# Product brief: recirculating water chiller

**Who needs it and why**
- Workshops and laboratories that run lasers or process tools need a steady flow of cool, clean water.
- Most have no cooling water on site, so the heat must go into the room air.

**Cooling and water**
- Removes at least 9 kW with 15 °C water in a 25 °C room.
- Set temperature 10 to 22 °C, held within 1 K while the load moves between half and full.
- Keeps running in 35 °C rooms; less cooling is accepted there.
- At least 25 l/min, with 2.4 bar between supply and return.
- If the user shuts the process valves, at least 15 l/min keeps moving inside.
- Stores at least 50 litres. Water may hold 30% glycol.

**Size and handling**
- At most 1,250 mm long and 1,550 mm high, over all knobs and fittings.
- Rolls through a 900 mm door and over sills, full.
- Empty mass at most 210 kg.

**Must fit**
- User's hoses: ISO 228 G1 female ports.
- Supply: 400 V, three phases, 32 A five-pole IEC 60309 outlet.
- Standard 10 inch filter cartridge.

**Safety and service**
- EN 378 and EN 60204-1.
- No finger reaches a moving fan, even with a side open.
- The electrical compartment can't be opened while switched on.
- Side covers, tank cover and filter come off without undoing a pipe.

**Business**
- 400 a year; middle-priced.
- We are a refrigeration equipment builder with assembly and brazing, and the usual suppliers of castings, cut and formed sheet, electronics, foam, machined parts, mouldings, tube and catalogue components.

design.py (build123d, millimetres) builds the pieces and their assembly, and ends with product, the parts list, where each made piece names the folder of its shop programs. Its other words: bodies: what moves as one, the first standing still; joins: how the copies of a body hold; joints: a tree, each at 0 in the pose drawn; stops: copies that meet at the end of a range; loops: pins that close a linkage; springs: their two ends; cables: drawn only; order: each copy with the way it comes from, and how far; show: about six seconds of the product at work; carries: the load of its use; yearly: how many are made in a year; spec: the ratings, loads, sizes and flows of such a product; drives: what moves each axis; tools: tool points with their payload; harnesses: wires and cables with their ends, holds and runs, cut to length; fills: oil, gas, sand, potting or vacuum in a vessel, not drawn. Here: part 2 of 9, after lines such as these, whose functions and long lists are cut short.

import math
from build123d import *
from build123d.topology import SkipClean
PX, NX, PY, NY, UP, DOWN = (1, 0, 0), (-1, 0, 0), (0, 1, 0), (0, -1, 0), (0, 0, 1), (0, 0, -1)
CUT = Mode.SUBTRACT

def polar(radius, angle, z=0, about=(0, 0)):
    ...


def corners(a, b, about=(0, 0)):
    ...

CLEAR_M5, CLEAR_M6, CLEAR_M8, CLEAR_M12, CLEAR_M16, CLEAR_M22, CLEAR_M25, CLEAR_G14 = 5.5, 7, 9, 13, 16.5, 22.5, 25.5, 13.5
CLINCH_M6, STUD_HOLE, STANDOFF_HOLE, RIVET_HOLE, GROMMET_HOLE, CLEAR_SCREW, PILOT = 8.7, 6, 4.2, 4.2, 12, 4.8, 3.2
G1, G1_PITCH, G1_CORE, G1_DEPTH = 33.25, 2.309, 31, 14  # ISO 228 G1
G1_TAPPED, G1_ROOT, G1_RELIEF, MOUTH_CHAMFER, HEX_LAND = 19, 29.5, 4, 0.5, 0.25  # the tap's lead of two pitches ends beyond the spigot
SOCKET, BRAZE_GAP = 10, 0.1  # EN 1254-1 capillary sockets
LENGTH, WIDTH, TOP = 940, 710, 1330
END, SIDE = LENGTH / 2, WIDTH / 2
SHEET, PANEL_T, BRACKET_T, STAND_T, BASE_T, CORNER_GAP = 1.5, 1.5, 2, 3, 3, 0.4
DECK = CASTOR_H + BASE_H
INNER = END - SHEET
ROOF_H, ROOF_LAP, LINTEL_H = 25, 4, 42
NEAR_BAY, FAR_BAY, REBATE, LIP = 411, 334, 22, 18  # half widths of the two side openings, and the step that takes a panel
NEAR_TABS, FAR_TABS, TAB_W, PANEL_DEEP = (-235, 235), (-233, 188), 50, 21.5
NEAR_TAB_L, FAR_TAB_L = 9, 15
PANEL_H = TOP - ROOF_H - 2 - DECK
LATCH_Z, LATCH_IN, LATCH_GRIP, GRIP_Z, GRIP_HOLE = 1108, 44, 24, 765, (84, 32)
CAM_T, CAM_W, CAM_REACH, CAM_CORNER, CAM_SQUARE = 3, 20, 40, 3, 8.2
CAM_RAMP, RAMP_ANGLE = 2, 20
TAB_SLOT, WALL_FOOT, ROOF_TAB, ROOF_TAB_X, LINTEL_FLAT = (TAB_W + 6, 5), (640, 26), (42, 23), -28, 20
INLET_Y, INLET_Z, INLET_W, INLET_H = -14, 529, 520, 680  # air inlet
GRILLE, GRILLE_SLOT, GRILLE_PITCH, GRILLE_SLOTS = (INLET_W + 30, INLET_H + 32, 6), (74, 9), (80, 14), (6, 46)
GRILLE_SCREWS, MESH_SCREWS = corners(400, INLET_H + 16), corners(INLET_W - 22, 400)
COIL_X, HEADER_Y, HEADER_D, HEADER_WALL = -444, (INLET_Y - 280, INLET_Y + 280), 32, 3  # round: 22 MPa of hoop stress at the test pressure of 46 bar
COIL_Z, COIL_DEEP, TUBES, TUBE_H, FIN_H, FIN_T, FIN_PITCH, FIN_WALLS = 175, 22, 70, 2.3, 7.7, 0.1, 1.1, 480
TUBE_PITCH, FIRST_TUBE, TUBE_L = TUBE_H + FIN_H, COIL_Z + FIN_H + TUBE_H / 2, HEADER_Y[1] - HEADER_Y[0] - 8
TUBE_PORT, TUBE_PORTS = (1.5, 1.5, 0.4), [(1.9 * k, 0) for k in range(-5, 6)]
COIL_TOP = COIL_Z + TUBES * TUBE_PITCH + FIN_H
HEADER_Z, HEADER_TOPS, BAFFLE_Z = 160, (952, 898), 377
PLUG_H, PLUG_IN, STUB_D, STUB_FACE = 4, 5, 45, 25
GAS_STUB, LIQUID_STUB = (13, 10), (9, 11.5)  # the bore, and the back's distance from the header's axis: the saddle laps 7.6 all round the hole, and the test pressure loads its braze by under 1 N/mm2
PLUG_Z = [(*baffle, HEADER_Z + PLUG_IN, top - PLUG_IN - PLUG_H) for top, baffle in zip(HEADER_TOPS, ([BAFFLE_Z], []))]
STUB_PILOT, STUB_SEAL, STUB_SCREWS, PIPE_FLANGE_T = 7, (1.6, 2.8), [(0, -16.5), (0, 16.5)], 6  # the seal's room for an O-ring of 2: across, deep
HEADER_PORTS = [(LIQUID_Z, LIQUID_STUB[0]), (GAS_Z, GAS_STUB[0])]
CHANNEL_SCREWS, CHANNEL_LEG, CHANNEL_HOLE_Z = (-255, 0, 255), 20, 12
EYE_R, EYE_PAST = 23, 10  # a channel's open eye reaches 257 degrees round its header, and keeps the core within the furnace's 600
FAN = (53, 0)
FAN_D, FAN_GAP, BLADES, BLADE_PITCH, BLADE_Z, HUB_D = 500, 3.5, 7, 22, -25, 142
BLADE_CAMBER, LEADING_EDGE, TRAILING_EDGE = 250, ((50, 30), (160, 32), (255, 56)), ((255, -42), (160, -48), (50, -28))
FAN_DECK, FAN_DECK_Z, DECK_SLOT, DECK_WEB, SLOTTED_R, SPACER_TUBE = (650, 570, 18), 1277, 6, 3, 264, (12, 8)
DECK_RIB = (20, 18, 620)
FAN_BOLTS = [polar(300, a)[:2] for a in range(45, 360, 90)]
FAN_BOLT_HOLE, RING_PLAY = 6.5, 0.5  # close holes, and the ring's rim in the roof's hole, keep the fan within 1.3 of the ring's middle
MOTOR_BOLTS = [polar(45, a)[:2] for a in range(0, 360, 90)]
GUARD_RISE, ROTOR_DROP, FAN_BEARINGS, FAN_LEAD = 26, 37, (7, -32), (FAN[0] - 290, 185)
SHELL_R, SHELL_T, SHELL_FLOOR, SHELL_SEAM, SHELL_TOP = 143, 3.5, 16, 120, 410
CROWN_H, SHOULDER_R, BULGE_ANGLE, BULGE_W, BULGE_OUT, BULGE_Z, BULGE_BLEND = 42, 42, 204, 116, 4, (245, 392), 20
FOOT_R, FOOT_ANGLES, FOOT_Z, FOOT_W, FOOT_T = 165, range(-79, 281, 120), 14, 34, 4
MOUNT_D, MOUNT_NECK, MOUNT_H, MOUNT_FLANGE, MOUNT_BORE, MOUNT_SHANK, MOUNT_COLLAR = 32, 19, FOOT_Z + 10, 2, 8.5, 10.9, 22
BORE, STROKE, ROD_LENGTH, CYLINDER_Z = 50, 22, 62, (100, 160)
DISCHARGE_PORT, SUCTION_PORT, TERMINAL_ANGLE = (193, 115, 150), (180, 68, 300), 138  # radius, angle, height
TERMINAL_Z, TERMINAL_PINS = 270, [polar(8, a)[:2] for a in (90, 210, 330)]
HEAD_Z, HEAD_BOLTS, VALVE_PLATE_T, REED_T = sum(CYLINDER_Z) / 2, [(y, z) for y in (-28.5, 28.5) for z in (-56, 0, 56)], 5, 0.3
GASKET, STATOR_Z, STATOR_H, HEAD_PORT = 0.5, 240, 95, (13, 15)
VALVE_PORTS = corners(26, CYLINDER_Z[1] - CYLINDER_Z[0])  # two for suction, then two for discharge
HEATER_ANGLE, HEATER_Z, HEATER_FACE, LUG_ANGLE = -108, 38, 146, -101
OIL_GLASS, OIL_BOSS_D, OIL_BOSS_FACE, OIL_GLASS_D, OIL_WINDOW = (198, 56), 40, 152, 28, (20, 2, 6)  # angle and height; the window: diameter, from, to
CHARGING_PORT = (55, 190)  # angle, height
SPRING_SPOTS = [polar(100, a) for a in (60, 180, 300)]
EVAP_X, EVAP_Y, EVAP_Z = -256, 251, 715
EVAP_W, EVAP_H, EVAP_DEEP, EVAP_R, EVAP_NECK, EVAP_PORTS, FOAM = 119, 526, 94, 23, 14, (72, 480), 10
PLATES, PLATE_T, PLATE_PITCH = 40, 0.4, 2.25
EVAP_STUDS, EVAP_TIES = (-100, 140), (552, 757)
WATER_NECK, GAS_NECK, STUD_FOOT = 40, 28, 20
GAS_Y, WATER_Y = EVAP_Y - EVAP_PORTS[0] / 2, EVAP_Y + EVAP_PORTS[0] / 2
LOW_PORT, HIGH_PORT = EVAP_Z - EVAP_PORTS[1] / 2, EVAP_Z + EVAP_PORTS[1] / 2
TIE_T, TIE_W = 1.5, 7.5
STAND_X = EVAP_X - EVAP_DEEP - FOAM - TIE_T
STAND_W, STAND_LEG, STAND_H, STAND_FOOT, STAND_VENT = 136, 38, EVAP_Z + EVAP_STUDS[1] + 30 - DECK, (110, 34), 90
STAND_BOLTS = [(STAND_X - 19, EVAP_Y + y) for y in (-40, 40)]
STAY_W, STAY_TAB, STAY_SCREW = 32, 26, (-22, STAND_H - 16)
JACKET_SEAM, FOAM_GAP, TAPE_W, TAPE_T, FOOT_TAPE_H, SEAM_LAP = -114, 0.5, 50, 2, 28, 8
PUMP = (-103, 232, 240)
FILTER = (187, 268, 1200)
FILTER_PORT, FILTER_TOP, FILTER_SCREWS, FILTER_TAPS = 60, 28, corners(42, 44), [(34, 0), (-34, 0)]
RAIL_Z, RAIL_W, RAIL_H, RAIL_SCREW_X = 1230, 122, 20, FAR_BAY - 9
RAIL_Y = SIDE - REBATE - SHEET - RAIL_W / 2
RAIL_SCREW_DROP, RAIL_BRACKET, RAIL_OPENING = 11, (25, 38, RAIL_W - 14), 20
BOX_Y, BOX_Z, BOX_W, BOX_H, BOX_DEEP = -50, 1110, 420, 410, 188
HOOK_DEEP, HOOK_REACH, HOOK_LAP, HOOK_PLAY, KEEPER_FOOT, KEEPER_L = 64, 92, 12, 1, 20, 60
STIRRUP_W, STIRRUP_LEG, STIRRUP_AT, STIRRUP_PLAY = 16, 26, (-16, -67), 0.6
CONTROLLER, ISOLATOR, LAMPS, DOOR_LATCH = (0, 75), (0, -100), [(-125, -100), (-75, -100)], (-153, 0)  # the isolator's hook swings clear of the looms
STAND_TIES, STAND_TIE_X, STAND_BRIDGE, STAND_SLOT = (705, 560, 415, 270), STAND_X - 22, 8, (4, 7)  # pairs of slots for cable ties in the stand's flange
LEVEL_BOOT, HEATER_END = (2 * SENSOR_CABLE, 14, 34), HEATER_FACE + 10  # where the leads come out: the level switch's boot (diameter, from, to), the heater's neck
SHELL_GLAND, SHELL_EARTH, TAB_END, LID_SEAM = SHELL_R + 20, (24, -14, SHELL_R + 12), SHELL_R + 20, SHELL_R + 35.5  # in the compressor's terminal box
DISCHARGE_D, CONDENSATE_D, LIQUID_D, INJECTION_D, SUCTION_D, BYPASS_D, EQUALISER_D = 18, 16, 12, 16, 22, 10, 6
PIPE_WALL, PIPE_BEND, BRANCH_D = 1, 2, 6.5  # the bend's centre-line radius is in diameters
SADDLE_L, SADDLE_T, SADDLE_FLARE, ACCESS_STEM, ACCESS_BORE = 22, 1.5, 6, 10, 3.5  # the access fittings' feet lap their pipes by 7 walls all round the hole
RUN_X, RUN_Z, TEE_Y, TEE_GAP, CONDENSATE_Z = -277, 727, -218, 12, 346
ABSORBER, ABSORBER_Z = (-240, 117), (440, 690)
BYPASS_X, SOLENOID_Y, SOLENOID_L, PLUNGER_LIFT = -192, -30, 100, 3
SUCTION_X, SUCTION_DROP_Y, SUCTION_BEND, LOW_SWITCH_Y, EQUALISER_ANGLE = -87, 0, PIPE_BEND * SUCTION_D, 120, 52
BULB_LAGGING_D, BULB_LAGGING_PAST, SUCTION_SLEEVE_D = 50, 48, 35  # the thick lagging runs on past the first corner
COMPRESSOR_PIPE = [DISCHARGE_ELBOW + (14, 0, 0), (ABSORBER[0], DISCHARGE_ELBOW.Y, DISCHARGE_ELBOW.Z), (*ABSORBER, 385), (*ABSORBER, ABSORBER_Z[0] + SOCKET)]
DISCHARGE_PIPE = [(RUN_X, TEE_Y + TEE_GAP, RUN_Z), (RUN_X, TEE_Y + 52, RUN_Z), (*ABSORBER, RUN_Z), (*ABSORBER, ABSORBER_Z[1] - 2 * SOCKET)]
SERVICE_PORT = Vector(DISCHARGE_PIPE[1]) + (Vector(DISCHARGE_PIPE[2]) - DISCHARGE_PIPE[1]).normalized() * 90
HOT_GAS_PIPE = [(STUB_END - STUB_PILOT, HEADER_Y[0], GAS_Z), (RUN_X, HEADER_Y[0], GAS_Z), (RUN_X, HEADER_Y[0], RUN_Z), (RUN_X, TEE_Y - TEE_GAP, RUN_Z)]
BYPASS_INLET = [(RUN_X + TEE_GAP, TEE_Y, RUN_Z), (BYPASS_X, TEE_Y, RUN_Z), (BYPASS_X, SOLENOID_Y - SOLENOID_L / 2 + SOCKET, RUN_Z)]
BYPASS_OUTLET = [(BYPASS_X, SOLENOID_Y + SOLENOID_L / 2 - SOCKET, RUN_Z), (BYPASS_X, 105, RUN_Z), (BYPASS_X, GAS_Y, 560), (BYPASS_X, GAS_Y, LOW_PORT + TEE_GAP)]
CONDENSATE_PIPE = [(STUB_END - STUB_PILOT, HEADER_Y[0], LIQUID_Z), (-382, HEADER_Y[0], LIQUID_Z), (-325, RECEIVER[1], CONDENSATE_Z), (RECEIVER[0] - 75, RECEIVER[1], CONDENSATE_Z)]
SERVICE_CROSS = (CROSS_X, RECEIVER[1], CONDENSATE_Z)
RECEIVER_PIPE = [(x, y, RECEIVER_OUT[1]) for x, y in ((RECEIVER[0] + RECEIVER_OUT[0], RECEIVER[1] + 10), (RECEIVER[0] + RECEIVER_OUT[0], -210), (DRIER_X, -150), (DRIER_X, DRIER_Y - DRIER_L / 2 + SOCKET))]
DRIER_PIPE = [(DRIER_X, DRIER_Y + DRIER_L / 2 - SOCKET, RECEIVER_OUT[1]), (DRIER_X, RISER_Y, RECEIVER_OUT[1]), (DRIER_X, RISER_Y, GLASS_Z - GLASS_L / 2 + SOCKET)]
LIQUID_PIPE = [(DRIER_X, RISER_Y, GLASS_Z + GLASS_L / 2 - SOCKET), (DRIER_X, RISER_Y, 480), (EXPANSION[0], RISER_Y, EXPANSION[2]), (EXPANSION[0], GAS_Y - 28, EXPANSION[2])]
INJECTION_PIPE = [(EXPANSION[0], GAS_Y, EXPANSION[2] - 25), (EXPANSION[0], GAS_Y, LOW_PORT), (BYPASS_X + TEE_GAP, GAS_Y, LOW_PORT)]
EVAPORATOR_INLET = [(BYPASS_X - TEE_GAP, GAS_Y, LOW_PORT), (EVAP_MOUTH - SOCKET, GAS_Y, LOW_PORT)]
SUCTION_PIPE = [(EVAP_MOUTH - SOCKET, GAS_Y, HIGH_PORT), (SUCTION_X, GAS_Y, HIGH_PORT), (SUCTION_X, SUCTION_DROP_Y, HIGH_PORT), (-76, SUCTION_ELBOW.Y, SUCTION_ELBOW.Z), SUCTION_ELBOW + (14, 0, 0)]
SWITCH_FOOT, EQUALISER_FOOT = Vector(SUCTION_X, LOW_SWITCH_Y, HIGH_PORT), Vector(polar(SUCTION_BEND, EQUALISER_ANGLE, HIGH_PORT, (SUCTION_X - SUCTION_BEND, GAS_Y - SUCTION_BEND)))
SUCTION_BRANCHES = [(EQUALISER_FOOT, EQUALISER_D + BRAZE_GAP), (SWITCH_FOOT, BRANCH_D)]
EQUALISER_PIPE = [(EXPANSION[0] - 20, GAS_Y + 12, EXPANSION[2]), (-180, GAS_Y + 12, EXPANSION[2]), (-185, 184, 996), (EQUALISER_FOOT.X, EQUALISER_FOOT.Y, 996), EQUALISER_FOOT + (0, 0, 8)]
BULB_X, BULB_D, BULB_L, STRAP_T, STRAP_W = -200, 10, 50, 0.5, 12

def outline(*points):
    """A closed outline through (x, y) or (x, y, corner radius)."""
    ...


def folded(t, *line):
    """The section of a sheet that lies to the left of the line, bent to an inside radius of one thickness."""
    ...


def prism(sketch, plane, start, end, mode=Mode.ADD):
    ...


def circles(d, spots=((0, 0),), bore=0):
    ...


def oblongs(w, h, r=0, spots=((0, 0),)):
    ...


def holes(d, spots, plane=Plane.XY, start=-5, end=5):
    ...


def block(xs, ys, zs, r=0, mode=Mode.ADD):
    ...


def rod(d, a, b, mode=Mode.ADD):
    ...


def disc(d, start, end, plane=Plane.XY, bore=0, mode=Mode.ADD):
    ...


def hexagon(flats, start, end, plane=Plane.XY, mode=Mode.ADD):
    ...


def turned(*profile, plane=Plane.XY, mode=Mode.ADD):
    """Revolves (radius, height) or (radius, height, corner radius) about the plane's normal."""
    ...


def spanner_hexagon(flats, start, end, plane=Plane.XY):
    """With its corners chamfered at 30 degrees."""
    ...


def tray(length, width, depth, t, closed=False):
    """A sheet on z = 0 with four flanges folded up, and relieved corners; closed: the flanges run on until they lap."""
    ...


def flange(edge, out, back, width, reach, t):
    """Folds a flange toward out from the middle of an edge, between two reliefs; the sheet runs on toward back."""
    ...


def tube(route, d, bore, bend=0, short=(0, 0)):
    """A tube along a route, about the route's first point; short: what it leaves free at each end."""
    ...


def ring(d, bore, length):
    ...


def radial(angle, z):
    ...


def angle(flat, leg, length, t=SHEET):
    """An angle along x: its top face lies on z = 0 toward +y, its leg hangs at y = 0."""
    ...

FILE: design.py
def make_near_lintel():
    return angle(LINTEL_FLAT, LINTEL_H, 2 * (NEAR_BAY - LIP - SHEET))


def make_far_lintel():
    return angle(LINTEL_FLAT, LINTEL_H, 2 * (FAR_BAY - LIP - SHEET))


def make_rail_bracket():
    return angle(*RAIL_BRACKET, BRACKET_T)


def make_door_keeper():
    """Stands on the box's floor; the isolator's hook drops behind it"""
    return angle(BOX_H / 2 - SHEET + ISOLATOR[1] - HOOK_REACH + HOOK_LAP, KEEPER_FOOT, KEEPER_L)


def side_panel(bay, tabs, tab_length):
    """A lift-off panel, outer face on z = 0 and flanges up; two tabs on its lower flange stand in slots of the base."""
    with BuildPart() as p:
        tray(2 * bay - 4, PANEL_H, PANEL_DEEP, PANEL_T)
        for x in tabs:
            flange((x, PANEL_T - PANEL_H / 2, PANEL_DEEP), NY, DOWN, TAB_W, tab_length, PANEL_T)
        holes(CLEAR_M22, [(s * (bay - LATCH_IN), LATCH_Z - DECK - PANEL_H / 2) for s in (-1, 1)])
        prism(oblongs(*GRIP_HOLE, 2, [(0, GRIP_Z - DECK - PANEL_H / 2)]), Plane.XY, -5, 5, CUT)
    return p.part


def make_service_panel():
    return side_panel(NEAR_BAY, NEAR_TABS, NEAR_TAB_L)


def make_filter_door():
    return side_panel(FAR_BAY, FAR_TABS, FAR_TAB_L)


def make_recessed_grip():
    w, h = GRIP_HOLE
    with BuildPart() as p:
        prism(oblongs(w + 10, h + 8, 4), Plane.XY, -2, 0)
        prism(oblongs(w - 0.4, h - 0.4, 3), Plane.XY, 0, 19)
        prism(oblongs(w - 3.4, h - 3.4, 2), Plane.XY, -2, 17.5, CUT)
        for s in (-1, 1):
            prism(outline((s * (h / 2 - 0.5), PANEL_T), (s * (h / 2 + 0.5), PANEL_T), (s * (h / 2 - 0.5), 7)), Plane.YZ, -12, 12)
    return p.part


def make_latch_housing():
    with BuildPart() as p:
        turned((8, -4), (12.5, -4), (14, -2), (14, 0), (11, 0), (11, LATCH_GRIP - 0.2), (6, LATCH_GRIP - 0.2), (6, 6), (8, 6))
    return p.part


def make_latch_spindle():
    with BuildPart() as p:
        turned((0, -3), (7.9, -3), (7.9, 6), (5.9, 6), (5.9, LATCH_GRIP), (0, LATCH_GRIP))
        prism(oblongs(8, 8), Plane.XY, LATCH_GRIP, LATCH_GRIP + 2.8)
        block((-1, 1), (-8, 8), (-3, 0), mode=CUT)
        disc(6, LATCH_GRIP - 9, LATCH_GRIP + 3, mode=CUT)
    return p.part


def cam_blank(reach):
    block((-CAM_W / 2, reach), (-CAM_W / 2, CAM_W / 2), (0, CAM_T), CAM_CORNER)
    prism(oblongs(CAM_SQUARE, CAM_SQUARE), Plane.XY, 0, CAM_T, CUT)


def make_latch_cam():
    """Ramps on its flanks and tip lead it on to the frame and draw the door in."""
    run = CAM_RAMP / math.tan(math.radians(RAMP_ANGLE))
    with BuildPart() as p:
        cam_blank(CAM_REACH)
        for a, edge in ((-90, CAM_W / 2), (0, CAM_REACH), (90, CAM_W / 2)):
            prism(outline((edge - run, 0), (edge, 0), (edge, CAM_RAMP)), Plane.XZ.rotated((0, 0, a)), -CAM_REACH, CAM_REACH, CUT)
    return p.part


def make_hook_stirrup():
    """Spot welded to the door; it backs the hook beside the keeper, so that a pull on the door doesn't bend the isolator's spindle"""
    deep = HOOK_DEEP + 2 * CAM_T + STIRRUP_PLAY
    with BuildPart() as p:
        prism(folded(CAM_T, (STIRRUP_LEG, -SHEET), (0, -SHEET), (0, -deep), (STIRRUP_LEG, -deep)), Plane.XZ, -STIRRUP_W / 2, STIRRUP_W / 2)
    return p.part


def make_interlock_hook():
    with BuildPart() as p:  # holds the control door shut while the isolator is on
        cam_blank(HOOK_REACH)
    return p.part


def make_air_grille():
    with BuildPart() as p:
        with BuildSketch():
            RectangleRounded(*GRILLE)
            with GridLocations(*GRILLE_PITCH, *GRILLE_SLOTS):
                Rectangle(*GRILLE_SLOT, mode=CUT)
        extrude(amount=SHEET)
        holes(CLEAR_SCREW, GRILLE_SCREWS + MESH_SCREWS)
    return p.part


def make_air_filter():
    with BuildPart() as p:  # washable aluminium mesh in a frame
        prism(oblongs(INLET_W - 6, INLET_H - 6), Plane.XY, -9, 0)
        prism(oblongs(INLET_W - 38, INLET_H - 38), Plane.XY, -9, 0, CUT)
        prism(oblongs(1, INLET_H - 30, 0, [(8 * k, 0) for k in range(-29, 30)]), Plane.XY, -5, -4)
        holes(PILOT, MESH_SCREWS, start=-9)
    return p.part


def make_filter_rail():
    half, at = RAIL_W / 2, (FILTER[0], FILTER[1] - RAIL_Y)
    with BuildPart() as p:
        prism(folded(BRACKET_T, (half, -RAIL_H), (half, 0), (-half, 0), (-half, -RAIL_H)), Plane.YZ, 2 - INNER, INNER - 2)
        holes(PILOT, [(s * RAIL_SCREW_X, -RAIL_SCREW_DROP) for s in (-1, 1)], Plane.XZ.offset(-half))
        holes(CLEAR_SCREW, [(at[0] + x, at[1] + y) for x, y in FILTER_SCREWS])
        holes(RAIL_OPENING, [(at[0] + x, at[1] + y) for x, y in FILTER_TAPS])
    return p.part


# Fan; z = 0 is the top of the roof

RING_H, RING_R, RING_T, RING_BELL, RING_HEEL, RING_FLANGE = TOP - FAN_DECK_Z - SHEET, FAN_D / 2 + FAN_GAP, 1, 14, 2, 25
ROTOR_D, HUB_Z = 138, (2 - ROTOR_DROP, 0)


def make_fan_deck():
    """Slotted under the fan, which it guards while a side panel is off."""
    pitch, row = DECK_SLOT + DECK_WEB, SLOTTED_R / 2
    columns = int(SLOTTED_R / pitch) - 1
    with BuildPart() as p:
        tray(*FAN_DECK, SHEET)
        slots = {}
        for x in [k * pitch for k in range(-columns, columns + 1)]:
            reach = pitch * (math.sqrt(SLOTTED_R**2 - x**2) // pitch)
            for start, end in ((DECK_RIB[0] / 2, min(row, reach)), (row, reach)):
                if end - start > 2 * pitch:
                    slots.setdefault(end - start - DECK_WEB, []).extend((x, s * (start + end) / 2) for s in (-1, 1))
        extrude([face for length, spots in slots.items() for face in oblongs(DECK_SLOT, length, 0, spots).faces()], SHEET, mode=CUT)
        holes(CLEAR_M6, FAN_BOLTS)
        holes(GROMMET_HOLE, [(FAN_LEAD[0] - FAN[0], FAN_LEAD[1])])
    return p.part


def make_deck_rib():
    """Spot welded under the fan deck's middle: at 160 N/mm, a hand can't push the slotted field up the 14 mm to the rotor"""
    return angle(*DECK_RIB, BRACKET_T)


def make_fan_ring():
    """Bell-mouthed below, and of one bore up to its rim, which is rounded outside and stands in the roof's hole."""
    r, t, h = RING_R, RING_T, RING_H
    with BuildPart() as p:
        turned((r + RING_FLANGE, 0), (r, 0, RING_BELL + t), (r, h), (r + t, h - t, RING_HEEL), (r + t, t, RING_BELL), (r + RING_FLANGE, t))
    return p.part


def make_fan_spacer():
    return ring(*SPACER_TUBE, RING_H - SHEET)


def make_fan_guard():
    inner, outer = 70, 290
    slope = (GUARD_RISE - 3) / (outer - inner)
    with BuildPart() as p:
        disc(2 * inner + 10, GUARD_RISE, GUARD_RISE + 3, bore=50)
        for a in range(0, 360, 45):
            reach, w = (outer, 3) if a % 90 else (278, 1.5)
            low = 3 + slope * (outer - reach)
            prism(outline((inner, GUARD_RISE + 3), (inner, GUARD_RISE - 3), (reach, low - 3), (reach, low + 3)), Plane.XZ.rotated((0, 0, a)), -w, w)
        wires = [(r, 5.5 + slope * (outer - r)) for r in range(84, 277, 8)]  # gaps under 6, over 10 from the blades: ISO 13857
        revolve(Plane.XZ * oblongs(2.2, 2.2, 0, wires), Axis.Z)
        prism(circles(26, FAN_BOLTS), Plane.XY, 0, 3)
        holes(FAN_BOLT_HOLE, FAN_BOLTS + MOTOR_BOLTS, end=40)
    return p.part


FAN_ENTRY = 152
FAN_PASSAGE = polar(-14, FAN_ENTRY, GUARD_RISE + 4), polar(-31, FAN_ENTRY, 9)  # for the cores, down to the winding


def make_fan_stator():
    """Flange, bearing tube and terminal box of the external-rotor motor"""
    upper, lower = FAN_BEARINGS
    with BuildPart() as p:
        turned((0, GUARD_RISE + 14), (24, GUARD_RISE + 14, 2), (24, GUARD_RISE), (65, GUARD_RISE, 3), (65, 12), (20, 12), (20, lower), (17.5, lower), (17.5, lower + 11),
               (14, lower + 11), (14, upper), (17.5, upper), (17.5, upper + 16), (0, upper + 16))
        holes(6, MOTOR_BOLTS, start=12, end=GUARD_RISE)
        disc(40, GUARD_RISE + 1, GUARD_RISE + 12, mode=CUT)
        rod(7, polar(15, FAN_ENTRY, GUARD_RISE + 7), polar(30, FAN_ENTRY, GUARD_RISE + 7), CUT)
        rod(8, *FAN_PASSAGE, CUT)
    return p.part


def make_fan_winding():
    with BuildPart() as p:  # core and end turns
        turned((20, 3), (30, 3), (30, 11, 3), (54, 11, 3), (54, 3), (60, 3), (60, -22), (54, -22), (54, -29, 3), (30, -29, 3), (30, -22), (20, -22))
    return p.part


def make_fan_rotor():
    r, (upper, lower) = ROTOR_D / 2, FAN_BEARINGS
    with BuildPart() as p:
        turned((0, -ROTOR_DROP), (r, -ROTOR_DROP, 2), (r, 10), (60.5, 10), (60.5, lower + 2), (22, lower + 2), (22, lower - 2), (10, lower - 2), (10, lower - 0.2), (7.5, lower - 0.2),
               (7.5, upper + 11), (10, upper + 11), (10, upper + 14), (0, upper + 14))
    return p.part


def make_fan_hub():
    """Carries the blades; the fan's maker presses it on the rotor and balances the two as one"""
    with BuildPart() as p:
        disc(HUB_D, *HUB_Z, bore=ROTOR_D)
    return p.part


def blade_plan():
    """A sickle, x along the radius; root and tip are the ellipses that hub and ring cut from it."""
    stretch = 1 / math.cos(math.radians(BLADE_PITCH))
    with BuildSketch() as plan:
        with BuildLine():
            ThreePointArc(*LEADING_EDGE)
            Line(LEADING_EDGE[-1], TRAILING_EDGE[0])
            ThreePointArc(*TRAILING_EDGE)
            Line(TRAILING_EDGE[-1], LEADING_EDGE[0])
        make_face()
        with Locations((0, -0.4)):  # the camber shifts the blade along its path
            Ellipse(FAN_D / 2 - 0.4, (FAN_D / 2 - 0.4) * stretch, mode=Mode.INTERSECT)
            Ellipse(HUB_D / 2 + 0.1, (HUB_D / 2 + 1.2) * stretch, mode=CUT)
    return plan.sketch


def make_fan_blade():
    """Rolled hollow on top; its leading edge runs low, so that it throws the air upward."""
    with BuildPart() as p:
        prism(circles(2 * BLADE_CAMBER + SHEET, [(0, BLADE_CAMBER)], 2 * BLADE_CAMBER - SHEET), Plane.YZ, 0, FAN_D)
        prism(blade_plan(), Plane.XY, -SHEET, BLADE_CAMBER / 10, Mode.INTERSECT)
    return p.part


def make_grommet():
    with BuildPart() as p:
        turned((4, -SHEET - 1.5), (7, -SHEET - 1.5), (7, -SHEET), (6, -SHEET), (6, 0), (8.5, 0), (8.5, 2, 1), (4, 2))
    return p.part


# Condenser

def flat_ovals(play, spots=((0, 0),)):
    with BuildSketch() as sketch:
        with Locations(*spots):
            SlotOverall(COIL_DEEP + play, TUBE_H + play)
    return sketch.sketch


def make_flat_tube():
    """Extruded without a seam; the webs between its eleven ports tie its faces together against the pressure."""
    with BuildPart() as p:
        prism(flat_ovals(0), Plane.XZ, -TUBE_L / 2, TUBE_L / 2)
        prism(oblongs(*TUBE_PORT, TUBE_PORTS), Plane.XZ, -TUBE_L / 2, TUBE_L / 2, CUT)
    return p.part


def folded_foil(t, pitch, height, walls, length):
    """Walls at x = 0, pitch and so on, the first crest on top."""
    upper, lower = [], []
    for k in range(walls):
        way = -1 if k % 2 else 1
        free = k in (0, walls - 1)
        upper += [(k * pitch - way * t / 2, z) for z in (0 if free else t, height)[::way]]
        lower += [(k * pitch + way * t / 2, z) for z in (0, height - t)[::way]]
    with BuildPart() as p:
        prism(Face(Wire.make_polygon(lower + upper[::-1])), Plane.XZ, -length, 0)
    return p.part


def make_fin_strip():
    return folded_foil(FIN_T, FIN_PITCH, FIN_H, FIN_WALLS, COIL_DEEP)


def header(top, plugs, ports):
    """A round tube, one pitch after another, with slots for the flat tubes in front and slits for the plugs behind."""
    slots = [FIRST_TUBE + k * TUBE_PITCH - HEADER_Z for k in range(TUBES)]
    levels = [0, *[z - TUBE_H for z in slots], slots[-1] + TUBE_H, top - HEADER_Z]
    with BuildPart() as p, SkipClean():
        add([Pos(0, 0, start) * ring(HEADER_D, HEADER_D - 2 * HEADER_WALL, end - start) for start, end in zip(levels, levels[1:])])
        prism(flat_ovals(BRAZE_GAP, [(0, z) for z in slots]), Plane.XZ, -HEADER_D, 0, CUT)
        prism(oblongs(2 * HEADER_D, PLUG_H + BRAZE_GAP, 0, [(0, z + PLUG_H / 2 - HEADER_Z) for z in plugs]), Plane.XZ, 0, HEADER_D, CUT)
        for z, bore in ports:
            holes(bore, [(0, z - HEADER_Z)], Plane.YZ, 0, HEADER_D)
    return p.part

def make_inlet_header():
    return header(HEADER_TOPS[0], PLUG_Z[0], HEADER_PORTS)


def make_return_header():
    return header(HEADER_TOPS[1], PLUG_Z[1], ())


def make_header_plug():
    """Ends a header, or parts its two passes; it goes into a slit in the header's back as far as its shoulders"""
    with BuildPart() as p:
        disc(HEADER_D, 0, PLUG_H)
        block((-HEADER_D, HEADER_D), (0, HEADER_D), (0, PLUG_H), mode=CUT)
        disc(HEADER_D - 2 * HEADER_WALL - BRAZE_GAP, 0, PLUG_H)
    return p.part


def make_air_seal():
    """Keeps the air from passing between a header and the front wall; drawn squeezed"""
    with BuildPart() as p:
        block((-INNER - COIL_X, 0), (-6, 6), (COIL_Z, COIL_TOP))
        disc(HEADER_D, HEADER_Z, HEADER_TOPS[1], mode=CUT)
    return p.part


def header_stub(d, bore, back):
    """Its saddle is tacked to the header over a pin through both bores, and brazed with the core by the header's cladding.

    The copper pipe's end is piloted in it and sealed by an O-ring; a flange on the pipe is screwed to its face.
    """
    end, (across, deep) = STUB_FACE, STUB_SEAL
    seal = d / 2 + across
    with BuildPart() as p:
        disc(STUB_D, back, end, bore=bore)
        disc(d + BRAZE_GAP, end - STUB_PILOT, end, mode=CUT)
        turned((0, end - deep), (seal, end - deep), (seal, end - MOUTH_CHAMFER), (seal + MOUTH_CHAMFER / 2, end), (0, end), mode=CUT)
        disc(HEADER_D + BRAZE_GAP, -STUB_D, STUB_D, Plane.YZ, mode=CUT)
        holes(5, STUB_SCREWS, start=back, end=end)
    return p.part


def make_gas_stub():
    return header_stub(DISCHARGE_D, *GAS_STUB)


def make_liquid_stub():
    return header_stub(CONDENSATE_D, *LIQUID_STUB)


def pipe_flange(d):
    with BuildPart() as p:
        disc(STUB_D, 0, PIPE_FLANGE_T, bore=d + BRAZE_GAP)
        holes(CLEAR_M5, STUB_SCREWS, end=PIPE_FLANGE_T)
    return p.part


def make_gas_flange():
    return pipe_flange(DISCHARGE_D)


def make_liquid_flange():
    return pipe_flange(CONDENSATE_D)


def make_coil_channel():
    """Closes the core above and below, and is screwed to the front wall; it carries both headers, which are brazed into its eyes."""
    wall, edge, half = -INNER - COIL_X, COIL_DEEP / 2, (HEADER_Y[1] - HEADER_Y[0]) / 2
    behind, end, short = edge + 2 * BRACKET_T, half + EYE_PAST, half - EYE_R - 2 * BRACKET_T
    with BuildPart() as p:
        prism(folded(BRACKET_T, (wall, CHANNEL_LEG), (wall, 0), (edge, 0)), Plane.XZ, -end, end)
        prism(folded(BRACKET_T, (0, 0), (behind, 0), (behind, CHANNEL_LEG)), Plane.XZ, -short, short)
        prism(oblongs(EYE_R, EYE_R + EYE_PAST, 4, [(EYE_R / 2, s * (half + (EYE_PAST - EYE_R) / 2)) for s in (-1, 1)]), Plane.XY, 0, BRACKET_T)
        holes(HEADER_D + BRAZE_GAP, [(0, -half), (0, half)])
        holes(PILOT, [(y, CHANNEL_HOLE_Z) for y in CHANNEL_SCREWS], Plane.YZ.offset(wall))
    return p.part


# Compressor, bought whole; z = 0 is the deck, the cylinders point toward +x

def make_compressor_sump():
    r, t, z = SHELL_R, SHELL_T, SHELL_FLOOR
    well, boss = radial(HEATER_ANGLE, HEATER_Z), radial(*OIL_GLASS)
    with BuildPart() as p:
        turned((0, z), (r, z + 6, 36), (r, SHELL_SEAM - 12, 8), (r + 5, SHELL_SEAM - 3, 8), (r + 5, SHELL_SEAM + 17, 4), (0, SHELL_SEAM + 17))
        turned((0, 40), (12, 40), (27, HEATER_FACE, 12), (0, HEATER_FACE), plane=well)
        fillet(p.edges().filter_by(GeomType.BSPLINE), 10)
        turned((0, r - 20), (OIL_BOSS_D / 2 + 4, r - 20), (OIL_BOSS_D / 2, OIL_BOSS_FACE, 2), (0, OIL_BOSS_FACE), plane=boss)
        for a in FOOT_ANGLES:
            side = Plane.XZ.rotated((0, 0, a))
            prism(folded(FOOT_T, (116, 42), (136, 42), (136, FOOT_Z), (FOOT_R, FOOT_Z)), side, -FOOT_W / 2, FOOT_W / 2)
            prism(circles(FOOT_W, [polar(FOOT_R, a)]), Plane.XY, FOOT_Z, FOOT_Z + FOOT_T)
        holes(MOUNT_NECK, [polar(FOOT_R, a) for a in FOOT_ANGLES], end=30)
        turned((0, z + t), (r - t, z + t + 6, 33), (r - t, SHELL_SEAM), (r, SHELL_SEAM), (r, SHELL_SEAM + 20), (0, SHELL_SEAM + 20), mode=CUT)
        disc(OIL_GLASS_D, r - 20, OIL_BOSS_FACE, boss, mode=CUT)
        disc(18, 60, HEATER_FACE - 2, well)
        disc(13, 64, HEATER_FACE, well, mode=CUT)
        prism(circles(30, SPRING_SPOTS), Plane.XY, z + 6, 50)
        prism(circles(17.8, SPRING_SPOTS), Plane.XY, 50, 66)
    return p.part


def make_oil_glass():
    """In the boss on the sump; the oil stands at its middle."""
    d, start, end = OIL_WINDOW
    with BuildPart() as p:
        spanner_hexagon(32, 0, end + 1)
        disc(OIL_GLASS_D, -10, 0)
        disc(d - 4, -10, start, mode=CUT)
        disc(d, start, end + 1, mode=CUT)
    return p.part


def make_oil_window():
    with BuildPart() as p:
        disc(*OIL_WINDOW)
    return p.part


def dome_form(inset):
    """All that lies within the dome's outer skin, or within its inner one."""
    r, top, half = SHELL_R - inset, SHELL_TOP - inset, BULGE_W / 2 - inset
    with BuildPart() as bulge:
        block((20, r + BULGE_OUT), (-half, half), (BULGE_Z[0] + inset, BULGE_Z[1] - inset))
        fillet(bulge.edges(), SHOULDER_R - 6 - inset)
    with BuildPart() as p:
        with BuildSketch(Plane.XZ) as section:
            with BuildLine():
                Polyline((0, top), (0, SHELL_SEAM), (r, SHELL_SEAM), (r, top - CROWN_H))
                TangentArc((0, top), (r, top - CROWN_H), tangent=(1, 0))
            make_face()
            fillet(section.vertices().sort_by_distance((r, top - CROWN_H, 0))[0], SHOULDER_R - inset)
        revolve(axis=Axis.Z)
        add(bulge.part, rotation=(0, 0, BULGE_ANGLE))
        fillet(p.edges().filter_by(GeomType.BSPLINE), BULGE_BLEND + inset)
    return p.part


def make_compressor_dome():
    with BuildPart() as p:
        add(dome_form(0))
        add(dome_form(SHELL_T), mode=CUT)
        lug = radial(LUG_ANGLE, 343)
        prism(outline((-13, -22, 3), (13, -22, 3), (13, 30, 8), (-13, 30, 8)), lug, SHELL_R - 1, SHELL_R + 3)
        holes(17, [(0, 17)], lug, SHELL_R - 1, SHELL_R + 3)
        holes(4, [(-7, -16), (7, -16)], lug, SHELL_R + 1.5, SHELL_R + 3)  # projection welds
        for _, a, z in (DISCHARGE_PORT, SUCTION_PORT):
            disc(24, SHELL_R - 10, SHELL_R + 1, radial(a, z), mode=CUT)
        disc(30, SHELL_R - 10, SHELL_R + 1, radial(TERMINAL_ANGLE, TERMINAL_Z), mode=CUT)
        disc(ACCESS_STEM, SHELL_R - 10, SHELL_R + 1, radial(*CHARGING_PORT), mode=CUT)
        for d, end in ((10, SHELL_EARTH[2]), (4, SHELL_EARTH[2] + 6)):  # the earth stud
            prism(circles(d, [SHELL_EARTH]), radial(TERMINAL_ANGLE, TERMINAL_Z), SHELL_R - 4, end)
    return p.part


def make_compressor_feedthrough():
    with BuildPart() as p:  # three pins fused in glass, in a cup that is welded into the shell
        disc(30, SHELL_R - 6, SHELL_R + 2)
        prism(circles(3.2, TERMINAL_PINS), Plane.XY, SHELL_R - 16, TAB_END - 8)
        prism(oblongs(0.8, 6.3, 0, TERMINAL_PINS), Plane.XY, TAB_END - 10, TAB_END)  # tabs 6.3 x 0.8, IEC 61210
    return p.part


def union_elbow(port, d):
    """A union stub in the shell and a plain elbow, whose solder socket faces +x: nothing can shut the compressor off from its pressure switches"""
    reach, a, z = port
    stub, outlet = radial(a, 0).offset(-reach), Plane.YZ
    with BuildPart() as p:
        disc(24, SHELL_R - 6, reach, stub)
        hexagon(30, SHELL_R + 6, SHELL_R + 18, stub)
        block((-15, 15), (-15, 15), (-15, 15), 4)
        disc(d + 4, 15, 14 + SOCKET, outlet)
        disc(d - 3, SHELL_R - 6, reach + 4, stub, mode=CUT)
        disc(d - 2, -6, 14, outlet, mode=CUT)
        disc(d + BRAZE_GAP, 14, 14 + SOCKET, outlet, mode=CUT)
    return p.part


def make_discharge_elbow():
    return union_elbow(DISCHARGE_PORT, DISCHARGE_D)


def make_suction_elbow():
    return union_elbow(SUCTION_PORT, SUCTION_D)


def make_suction_lagging():
    with BuildPart() as p:
        block((-20, 25), (-19, 20), (-23, 23))
        fillet(p.edges(), 6)
        block((-15, 15), (-15, 15), (-15, 15), mode=CUT)
        disc(SUCTION_D + 4, 0, 25, Plane.YZ, mode=CUT)
        disc(36, -40, 0, radial(SUCTION_PORT[1], 0), mode=CUT)
    return p.part


def make_compressor_terminal_box():
    with BuildPart() as p:
        prism(oblongs(80, 96, 8), radial(TERMINAL_ANGLE, TERMINAL_Z), SHELL_R - 10, LID_SEAM)
        prism(oblongs(75, 91, 6), radial(TERMINAL_ANGLE, TERMINAL_Z), SHELL_R - 10, LID_SEAM, CUT)
        disc(2 * SHELL_R, 0, SHELL_TOP, mode=CUT)
        holes(CLEAR_M16, [polar(SHELL_GLAND, TERMINAL_ANGLE)], start=TERMINAL_Z, end=SHELL_TOP)
    return p.part


def make_compressor_terminal_lid():
    with BuildPart() as p:  # goes on once the cable is connected
        prism(oblongs(80, 96, 8), Plane.XY, LID_SEAM, LID_SEAM + 2.5)
        prism(oblongs(75, 91, 6), Plane.XY, LID_SEAM - 3, LID_SEAM)
        prism(oblongs(71, 87, 4), Plane.XY, LID_SEAM - 3, LID_SEAM, CUT)
    return p.part


DECK_FACE = ROD_LENGTH + STROKE / 2 + 22.5


def make_compressor_block():
    with BuildPart() as p:
        turned((0, 50), (24, 50), (24, 58), (52, 58), (52, 200), (86, 212), (86, 260), (80, 260), (80, 240), (77, 240), (77, 218), (24, 212), (24, 238), (0, 238))
        block((20, DECK_FACE), (-34, 34), (66, 194))
        for x, y, _ in SPRING_SPOTS:
            rod(16, (0.45 * x, 0.45 * y, 103), (x, y, 103))
        prism(circles(30, SPRING_SPOTS), Plane.XY, 92, 114)
        prism(circles(17.8, SPRING_SPOTS), Plane.XY, 76, 92)
        disc(88, 70, 190, mode=CUT)
        disc(28.1, 50, 240, mode=CUT)
        holes(BORE, [(0, z) for z in CYLINDER_Z], Plane.YZ, 0, DECK_FACE)
        prism(oblongs(44, 60, 10, [(0, 152)]), Plane.YZ, -60, 0, CUT)
        holes(6, [(y, HEAD_Z + z) for y, z in HEAD_BOLTS], Plane.YZ, DECK_FACE - 18, DECK_FACE)
    return p.part


def make_compressor_valve_plate():
    with BuildPart() as p:
        prism(oblongs(68, 128, 8), Plane.XY, 0, VALVE_PLATE_T)
        holes(12, VALVE_PORTS)
        holes(6.6, HEAD_BOLTS)
    return p.part


def make_compressor_reed():
    with BuildPart() as p:  # covers its port, and is held at its root
        disc(15, 0, REED_T)
        block((-4, 4), (-17, 0), (0, REED_T), 1)
    return p.part


def make_compressor_reed_stop():
    with BuildPart() as p:  # limits a discharge reed's lift
        prism(outline((-17, 0), (-12, 0, 12), (7, 2.5), (7, 4.5), (-12, 2, 10), (-17, 2)), Plane.YZ, -4, 4)
    return p.part


def head_section(start, end, gallery_end):
    prism(oblongs(68, 128, 8), Plane.XY, start, end)
    prism(oblongs(20, 104, 5, [(-14, 0), (14, 0)]), Plane.XY, start, gallery_end, CUT)
    holes(6.6, HEAD_BOLTS, end=end)


def make_compressor_gasket():
    with BuildPart() as p:
        head_section(VALVE_PLATE_T, VALVE_PLATE_T + GASKET, VALVE_PLATE_T + GASKET)
    return p.part


def make_compressor_head():
    """A suction and a discharge gallery over both cylinders"""
    with BuildPart() as p:
        head_section(VALVE_PLATE_T + GASKET, 26, 22)
        holes(14, [(s * HEAD_PORT[1], HEAD_PORT[0]) for s in (-1, 1)], Plane.XZ, -70, -45)
    return p.part


INTAKE = [(DECK_FACE + HEAD_PORT[0], -HEAD_PORT[1], 194), (DECK_FACE + HEAD_PORT[0], -HEAD_PORT[1], 366), (72, -HEAD_PORT[1], 366)]


def make_compressor_muffler():
    """The suction gas enters round its skirt, cools the winding, and leaves for the head"""
    foot = STATOR_Z + STATOR_H
    with BuildPart() as p:
        turned((78.5, foot), (80, foot), (80, foot + 54, 12), (0, foot + 54), (0, foot + 52.5), (78.5, foot + 52.5, 10.5))
        for a in range(-30, 121, 30):
            disc(20, 70, 90, radial(TERMINAL_ANGLE + a, foot + 8), mode=CUT)
        rod(17, *INTAKE[1:], CUT)
    return p.part


def make_compressor_intake():
    return tube(INTAKE, 17, 14, 20)


def make_compressor_shock_loop():
    _, a, z = DISCHARGE_PORT
    x = DECK_FACE + 13
    route = [(x, 15, 194), (x, 15, 228), polar(116, 50, 228), polar(108, 85, 190), polar(90, a, z), polar(SHELL_R - 6, a, z)]
    return tube(route, 17, 14, 16)


def make_compressor_spring():
    return ring(26, 18, 42)


def make_compressor_stator():
    return ring(160, 90, STATOR_H)


def make_compressor_rotor():
    with BuildPart() as p:  # a cage with its end rings, shrunk on the crankshaft
        turned((14, 0), (30, 0), (30, -8), (44.5, -8, 2), (44.5, STATOR_H + 8, 2), (30, STATOR_H + 8), (30, STATOR_H), (14, STATOR_H))
    return p.part


def make_compressor_winding():
    with BuildPart() as p:  # the end turns at one end of the stator
        turned((50, 0), (75, 0), (75, 20, 8), (50, 20, 8))
    return p.part


def make_compressor_crank():
    """Two throws; oil rises through its bore from the sump to the four bearings"""
    low, high = CYLINDER_Z
    with BuildPart() as p:
        turned((0, 36), (7, 36), (14, 50), (14, 70), (27, 70), (27, low - 10), (0, low - 10))
        disc(54, low + 10, high - 10)
        turned((0, high + 10), (27, high + 10), (27, 189.5), (14, 189.5), (14, 350), (0, 350))
        for z, s in zip(CYLINDER_Z, (1, -1)):
            prism(circles(28, [(0, s * STROKE / 2)]), Plane.XY, z - 10, z + 10)
        disc(4, 36, 350, mode=CUT)
        holes(2.5, [(0, z) for z in (60, *CYLINDER_Z, 215)], Plane.YZ, 0, 30)
    return p.part


def make_compressor_rod():
    with BuildPart() as p:
        disc(40, -9.8, 9.8)
        prism(circles(22, [(ROD_LENGTH, 0)]), Plane.XY, -9.8, 9.8)
        block((0, ROD_LENGTH), (-7, 7), (-6, 6))
        holes(28.1, [(0, 0)], start=-10, end=10)
        holes(14.1, [(ROD_LENGTH, 0)], start=-10, end=10)
    return p.part


def make_compressor_piston():
    with BuildPart() as p:
        disc(BORE - 0.1, -16, 22, Plane.YZ)
        prism(oblongs(36, 20, 3), Plane.YZ, -16, 14, CUT)
        disc(14, -11, 11)
    return p.part


def make_crankcase_heater():
    with BuildPart() as p:
        turned((0, 66), (6.52, 66), (6.52, HEATER_FACE), (9, HEATER_FACE), (9, HEATER_FACE + 4), (5.5, HEATER_FACE + 4), (5.5, HEATER_END), (0, HEATER_END))
    return p.part


def make_compressor_mount():
    r, neck, over = MOUNT_D / 2, MOUNT_NECK / 2, FOOT_Z + FOOT_T
    with BuildPart() as p:
        turned((5.5, 0), (r, 0, 2), (r, FOOT_Z, 2), (neck, FOOT_Z), (neck, over), (11, over), (10, MOUNT_H), (5.5, MOUNT_H))
    return p.part


def make_mount_sleeve():
    shank, collar = MOUNT_SHANK / 2, MOUNT_COLLAR / 2
    with BuildPart() as p:
        turned((0, 0), (shank - 0.35, 0), (shank, 0.6), (shank, MOUNT_H), (collar, MOUNT_H), (collar, MOUNT_H + MOUNT_FLANGE), (0, MOUNT_H + MOUNT_FLANGE))
        disc(MOUNT_BORE, 0, MOUNT_H + MOUNT_FLANGE, mode=CUT)
    return p.part


# Evaporator; its own z runs out of the port face, y is up, and the water side is +x

EVAP_GAS, EVAP_WATER = corners(*EVAP_PORTS)[:2], corners(*EVAP_PORTS)[2:]


def make_evaporator():
    """Water and refrigerant take alternate channels."""
    with BuildPart() as p:
        prism(oblongs(EVAP_W, EVAP_H, EVAP_R), Plane.XY, -EVAP_DEEP, 0)
        prism(circles(WATER_NECK, EVAP_WATER), Plane.XY, 0, EVAP_NECK)
        prism(circles(GAS_NECK, EVAP_GAS), Plane.XY, 0, EVAP_NECK)
        studs = [(0, z) for z in EVAP_STUDS]
        prism(circles(STUD_FOOT, studs), Plane.XY, STAND_X - EVAP_X, -EVAP_DEEP)
        prism(circles(8, studs), Plane.XY, STAND_X - EVAP_X - 14, -EVAP_DEEP)
        channels = []
        for first, shut in enumerate((EVAP_GAS, EVAP_WATER)):
            with BuildSketch(mode=Mode.PRIVATE) as channel:
                RectangleRounded(EVAP_W - 6, EVAP_H - 6, EVAP_R - 3)
                with Locations(*shut):
                    Rectangle(44, 44, mode=CUT)
            channels += [Pos(0, 0, -3 - k * PLATE_PITCH) * channel.face() for k in range(first, PLATES - 1, 2)]
        extrude(channels, PLATE_PITCH - PLATE_T, dir=DOWN, mode=CUT)
        holes(25, EVAP_WATER, start=4 - EVAP_DEEP, end=0)
        holes(G1, EVAP_WATER, start=-2, end=EVAP_NECK)
        for port, d in zip(EVAP_GAS, (INJECTION_D, SUCTION_D)):
            holes(d - 2, [port], start=6 - EVAP_DEEP, end=EVAP_NECK)
            holes(d + BRAZE_GAP, [port], start=EVAP_NECK - SOCKET, end=EVAP_NECK)
    return p.part


def evaporator_foam():
    return oblongs(EVAP_W + 2 * FOAM, EVAP_H + 2 * FOAM, EVAP_R + FOAM)


def make_evaporator_wrap():
    with BuildPart() as p:
        prism(evaporator_foam(), Plane.XY, -EVAP_DEEP, 0)
        prism(oblongs(EVAP_W, EVAP_H, EVAP_R), Plane.XY, -EVAP_DEEP, 0, CUT)
        block((-FOAM_GAP / 2, FOAM_GAP / 2), (-EVAP_H, 0), (-EVAP_DEEP, 0), mode=CUT)
    return p.part


def make_evaporator_face_foam():
    with BuildPart() as p:
        prism(evaporator_foam(), Plane.XY, 0, FOAM)
        holes(WATER_NECK + 1, EVAP_WATER, end=FOAM)
        holes(GAS_NECK + 1, EVAP_GAS, end=FOAM)
        prism(oblongs(EVAP_R + FOAM, FOAM_GAP, 0, [(x - EVAP_R, y) for x, y in EVAP_GAS]), Plane.XY, 0, FOAM, CUT)  # slit, to go round the brazed pipes
    return p.part


def make_evaporator_back_foam():
    with BuildPart() as p:
        prism(evaporator_foam(), Plane.XY, 0, FOAM)
        holes(STUD_FOOT + 1, [(0, z) for z in EVAP_STUDS], end=FOAM)
    return p.part


def make_evaporator_tie():
    deep, wide = EVAP_DEEP + 2 * FOAM, EVAP_W + 2 * FOAM
    with BuildPart() as p:
        prism(oblongs(deep + 2 * TIE_T, wide + 2 * TIE_T, TIE_T), Plane.XY, -TIE_W / 2, TIE_W / 2)
        prism(oblongs(deep, wide), Plane.XY, -TIE_W, TIE_W, CUT)
    return p.part


def make_evaporator_tape():
    """Closes the joint between face and wrap, and runs over the ties."""
    with BuildPart() as p:
        prism(oblongs(EVAP_W + 2 * (FOAM + TAPE_T), EVAP_H + 2 * (FOAM + TAPE_T), EVAP_R + FOAM + TAPE_T), Plane.XY, FOAM - TAPE_W, FOAM)
        prism(evaporator_foam(), Plane.XY, FOAM - TAPE_W, FOAM, CUT)
        prism(oblongs(EVAP_W + 2 * (FOAM + TIE_T), TIE_W, 0, [(0, z - EVAP_Z) for z in EVAP_TIES]), Plane.XY, FOAM - TAPE_W, FOAM, CUT)
    return p.part


def make_stand_stay():
    """Spot welded inside the wide front post; it holds the top of the evaporator's stand, at y = 0"""
    gap, rise = SIDE - SHEET - EVAP_Y - STAND_W / 2, STAND_H - STAY_SCREW[1]
    with BuildPart() as p:
        prism(folded(BRACKET_T, (gap / 2, rise), (0, rise), (0, rise - STAY_TAB)), Plane.YZ, -STAY_W / 2, STAY_W / 2)
        prism(folded(BRACKET_T, (gap / 2, rise - BRACKET_T), (gap, rise - BRACKET_T), (gap, rise + STAY_TAB)), Plane.YZ, -STAY_W / 2, STAY_W / 2)
        holes(PILOT, [(0, 0)], Plane.XZ)
    return p.part


def make_evaporator_stand():
    half, leg = STAND_W / 2, STAND_LEG
    with BuildPart() as p:
        prism(folded(STAND_T, (-leg, -half), (0, -half), (0, half), (-leg, half)), Plane.XY, 0, STAND_H)
        flange((0, 0, 0), NX, UP, *STAND_FOOT, STAND_T)
        holes(CLEAR_M6, [(x - STAND_X, y - EVAP_Y) for x, y in STAND_BOLTS])
        holes(CLEAR_M8, [(0, EVAP_Z + z - DECK) for z in EVAP_STUDS], Plane.YZ)
        holes(CLEAR_SCREW, [STAY_SCREW], Plane.XZ.offset(-half))
        slots = [(STAND_TIE_X - STAND_X + s * (STAND_BRIDGE + STAND_SLOT[0]) / 2, z - DECK) for s in (-1, 1) for z in STAND_TIES]
        prism(oblongs(*STAND_SLOT, 1, slots), Plane.XZ.offset(half), -5, 5, CUT)
        holes(STAND_VENT, [(0, PUMP[2] - DECK)], Plane.YZ)  # air for the pump's motor
    return p.part


# Refrigerant pipes and line parts

def pipe(route, d):
    return tube(route, d, d - 2 * PIPE_WALL, PIPE_BEND * d * (len(route) > 2))


def make_compressor_pipe():
    return pipe(COMPRESSOR_PIPE, DISCHARGE_D)


def branched(route, d, *branches):
    """A pipe with holes in its top for brazed branches; each is its place on the centre line and its diameter."""
    with BuildPart() as p:
        add(pipe(route, d))
        for at, hole in branches:
            foot = Vector(at) - Vector(route[0])
            rod(hole, foot, foot + (0, 0, d), CUT)
    return p.part


def make_discharge_pipe():
    return branched(DISCHARGE_PIPE, DISCHARGE_D, (SERVICE_PORT, BRANCH_D))


def make_hot_gas_pipe():
    return pipe(HOT_GAS_PIPE, DISCHARGE_D)


def make_bypass_inlet_pipe():
    return pipe(BYPASS_INLET, BYPASS_D)


def make_bypass_outlet_pipe():
    return pipe(BYPASS_OUTLET, BYPASS_D)


def make_condensate_pipe():
    return branched(CONDENSATE_PIPE, CONDENSATE_D, (SERVICE_CROSS, BRANCH_D))


def make_receiver_pipe():
    return pipe(RECEIVER_PIPE, LIQUID_D)


def make_drier_pipe():
    return pipe(DRIER_PIPE, LIQUID_D)


def make_liquid_pipe():
    return pipe(LIQUID_PIPE, LIQUID_D)


def make_injection_pipe():
    return pipe(INJECTION_PIPE, INJECTION_D)


def make_injection_lagging():
    branch = Vector(BYPASS_X, GAS_Y, LOW_PORT) - INJECTION_PIPE[0]
    with BuildPart() as p:
        add(tube([*INJECTION_PIPE[:2], EVAPORATOR_INLET[1]], 42, INJECTION_D + 0.1, PIPE_BEND * INJECTION_D, (SOCKET + 1, SOCKET + 1)))
        rod(20, branch - (23, 0, 0), branch + (23, 0, 0), CUT)
        rod(17, branch, branch + (0, 0, 30), CUT)
    return p.part


def make_evaporator_inlet_pipe():
    return pipe(EVAPORATOR_INLET, INJECTION_D)


def make_bulb_lagging():
    start, r = BULB_X - SUCTION_PIPE[0][0], BULB_LAGGING_D / 2
    with BuildPart() as p:
        add(tube(SUCTION_PIPE[:3], BULB_LAGGING_D, SUCTION_D + 0.1, SUCTION_BEND, (SOCKET + 1, GAS_Y - SUCTION_DROP_Y - BULB_LAGGING_PAST)))
        block((start - 1, start + 68), (-12, 12), (-12, 21.5), mode=CUT)
        holes(7, [(start + 64, 0)], start=0, end=r + 1)  # for the capillary
        holes(EQUALISER_D + 1, [tuple(EQUALISER_FOOT - SUCTION_PIPE[0])], start=0, end=r + 1)
    return p.part


def make_suction_pipe():
    return branched(SUCTION_PIPE, SUCTION_D, *SUCTION_BRANCHES)

def make_suction_sleeve():
    saddle, half = SWITCH_FOOT - SUCTION_PIPE[1], (0, SADDLE_L / 2 + 0.5, 0)
    with BuildPart() as p:
        add(tube(SUCTION_PIPE[1:], SUCTION_SLEEVE_D, SUCTION_D + 0.1, SUCTION_BEND, (BULB_LAGGING_PAST, SOCKET + 1)))
        rod(SUCTION_D + 2 * SADDLE_T + 0.2, saddle - half, saddle + half, CUT)
        rod(SADDLE_L - 2, saddle, saddle + (0, 0, SUCTION_SLEEVE_D), CUT)  # for the access valve
    return p.part


def make_equaliser_pipe():
    return pipe(EQUALISER_PIPE, EQUALISER_D)


def sockets(d, length, plane=Plane.XY):
    """A passage through a line part, with a solder socket at each end."""
    disc(d - 2, -length / 2, length / 2, plane, mode=CUT)
    disc(d + BRAZE_GAP, length / 2 - SOCKET, length / 2, plane, mode=CUT)
    disc(d + BRAZE_GAP, -length / 2, SOCKET - length / 2, plane, mode=CUT)


def tee(d):
    end = TEE_GAP + SOCKET
    with BuildPart() as p:
        disc(d + 3, -end, end)
        turned((0, 0), (8, 0), (8, end - 5), (6.5, end), (0, end), plane=Plane.YZ)
        sockets(d, 2 * end)
        disc(8, 0, end, Plane.YZ, mode=CUT)
        disc(10 + BRAZE_GAP, TEE_GAP, end, Plane.YZ, mode=CUT)
    return p.part


def make_hot_gas_tee():
    return tee(DISCHARGE_D)


def make_injection_tee():
    return tee(INJECTION_D)


def make_vibration_absorber():
    half = (ABSORBER_Z[1] - ABSORBER_Z[0]) / 2
    braid = [(12.5 - k % 2, z) for k, z in enumerate(range(-92, 80, 4))]
    with BuildPart() as p:
        turned((0, -half), (10.5, -half), (10.5, -112), (13.5, -110), (13.5, -94), *braid, (14.5, 79), (14.5, 84), (12.5, 85), (12.5, 108), (10.5, 110), (10.5, half), (0, half))
        sockets(DISCHARGE_D, 2 * half)
        disc(DISCHARGE_D + BRAZE_GAP, half - 2 * SOCKET, half, mode=CUT)
    return p.part


def saddle_foot(d, top):
    """A stem that flares into a saddle, brazed over the upper half of a pipe along x; its spigot finds the hole."""
    r, stem = d / 2, ACCESS_STEM / 2
    disc(d + 2 * SADDLE_T, -SADDLE_L, SADDLE_L, Plane.YZ)
    disc(SADDLE_L, 0, d, mode=Mode.INTERSECT)
    turned((0, r / 2), (r, r / 2), (stem, r + SADDLE_FLARE, SADDLE_FLARE), (stem, top), (0, top))
    disc(d + BRAZE_GAP, -SADDLE_L, SADDLE_L, Plane.YZ, mode=CUT)
    disc(BRANCH_D - BRAZE_GAP, r - 1.7, top)
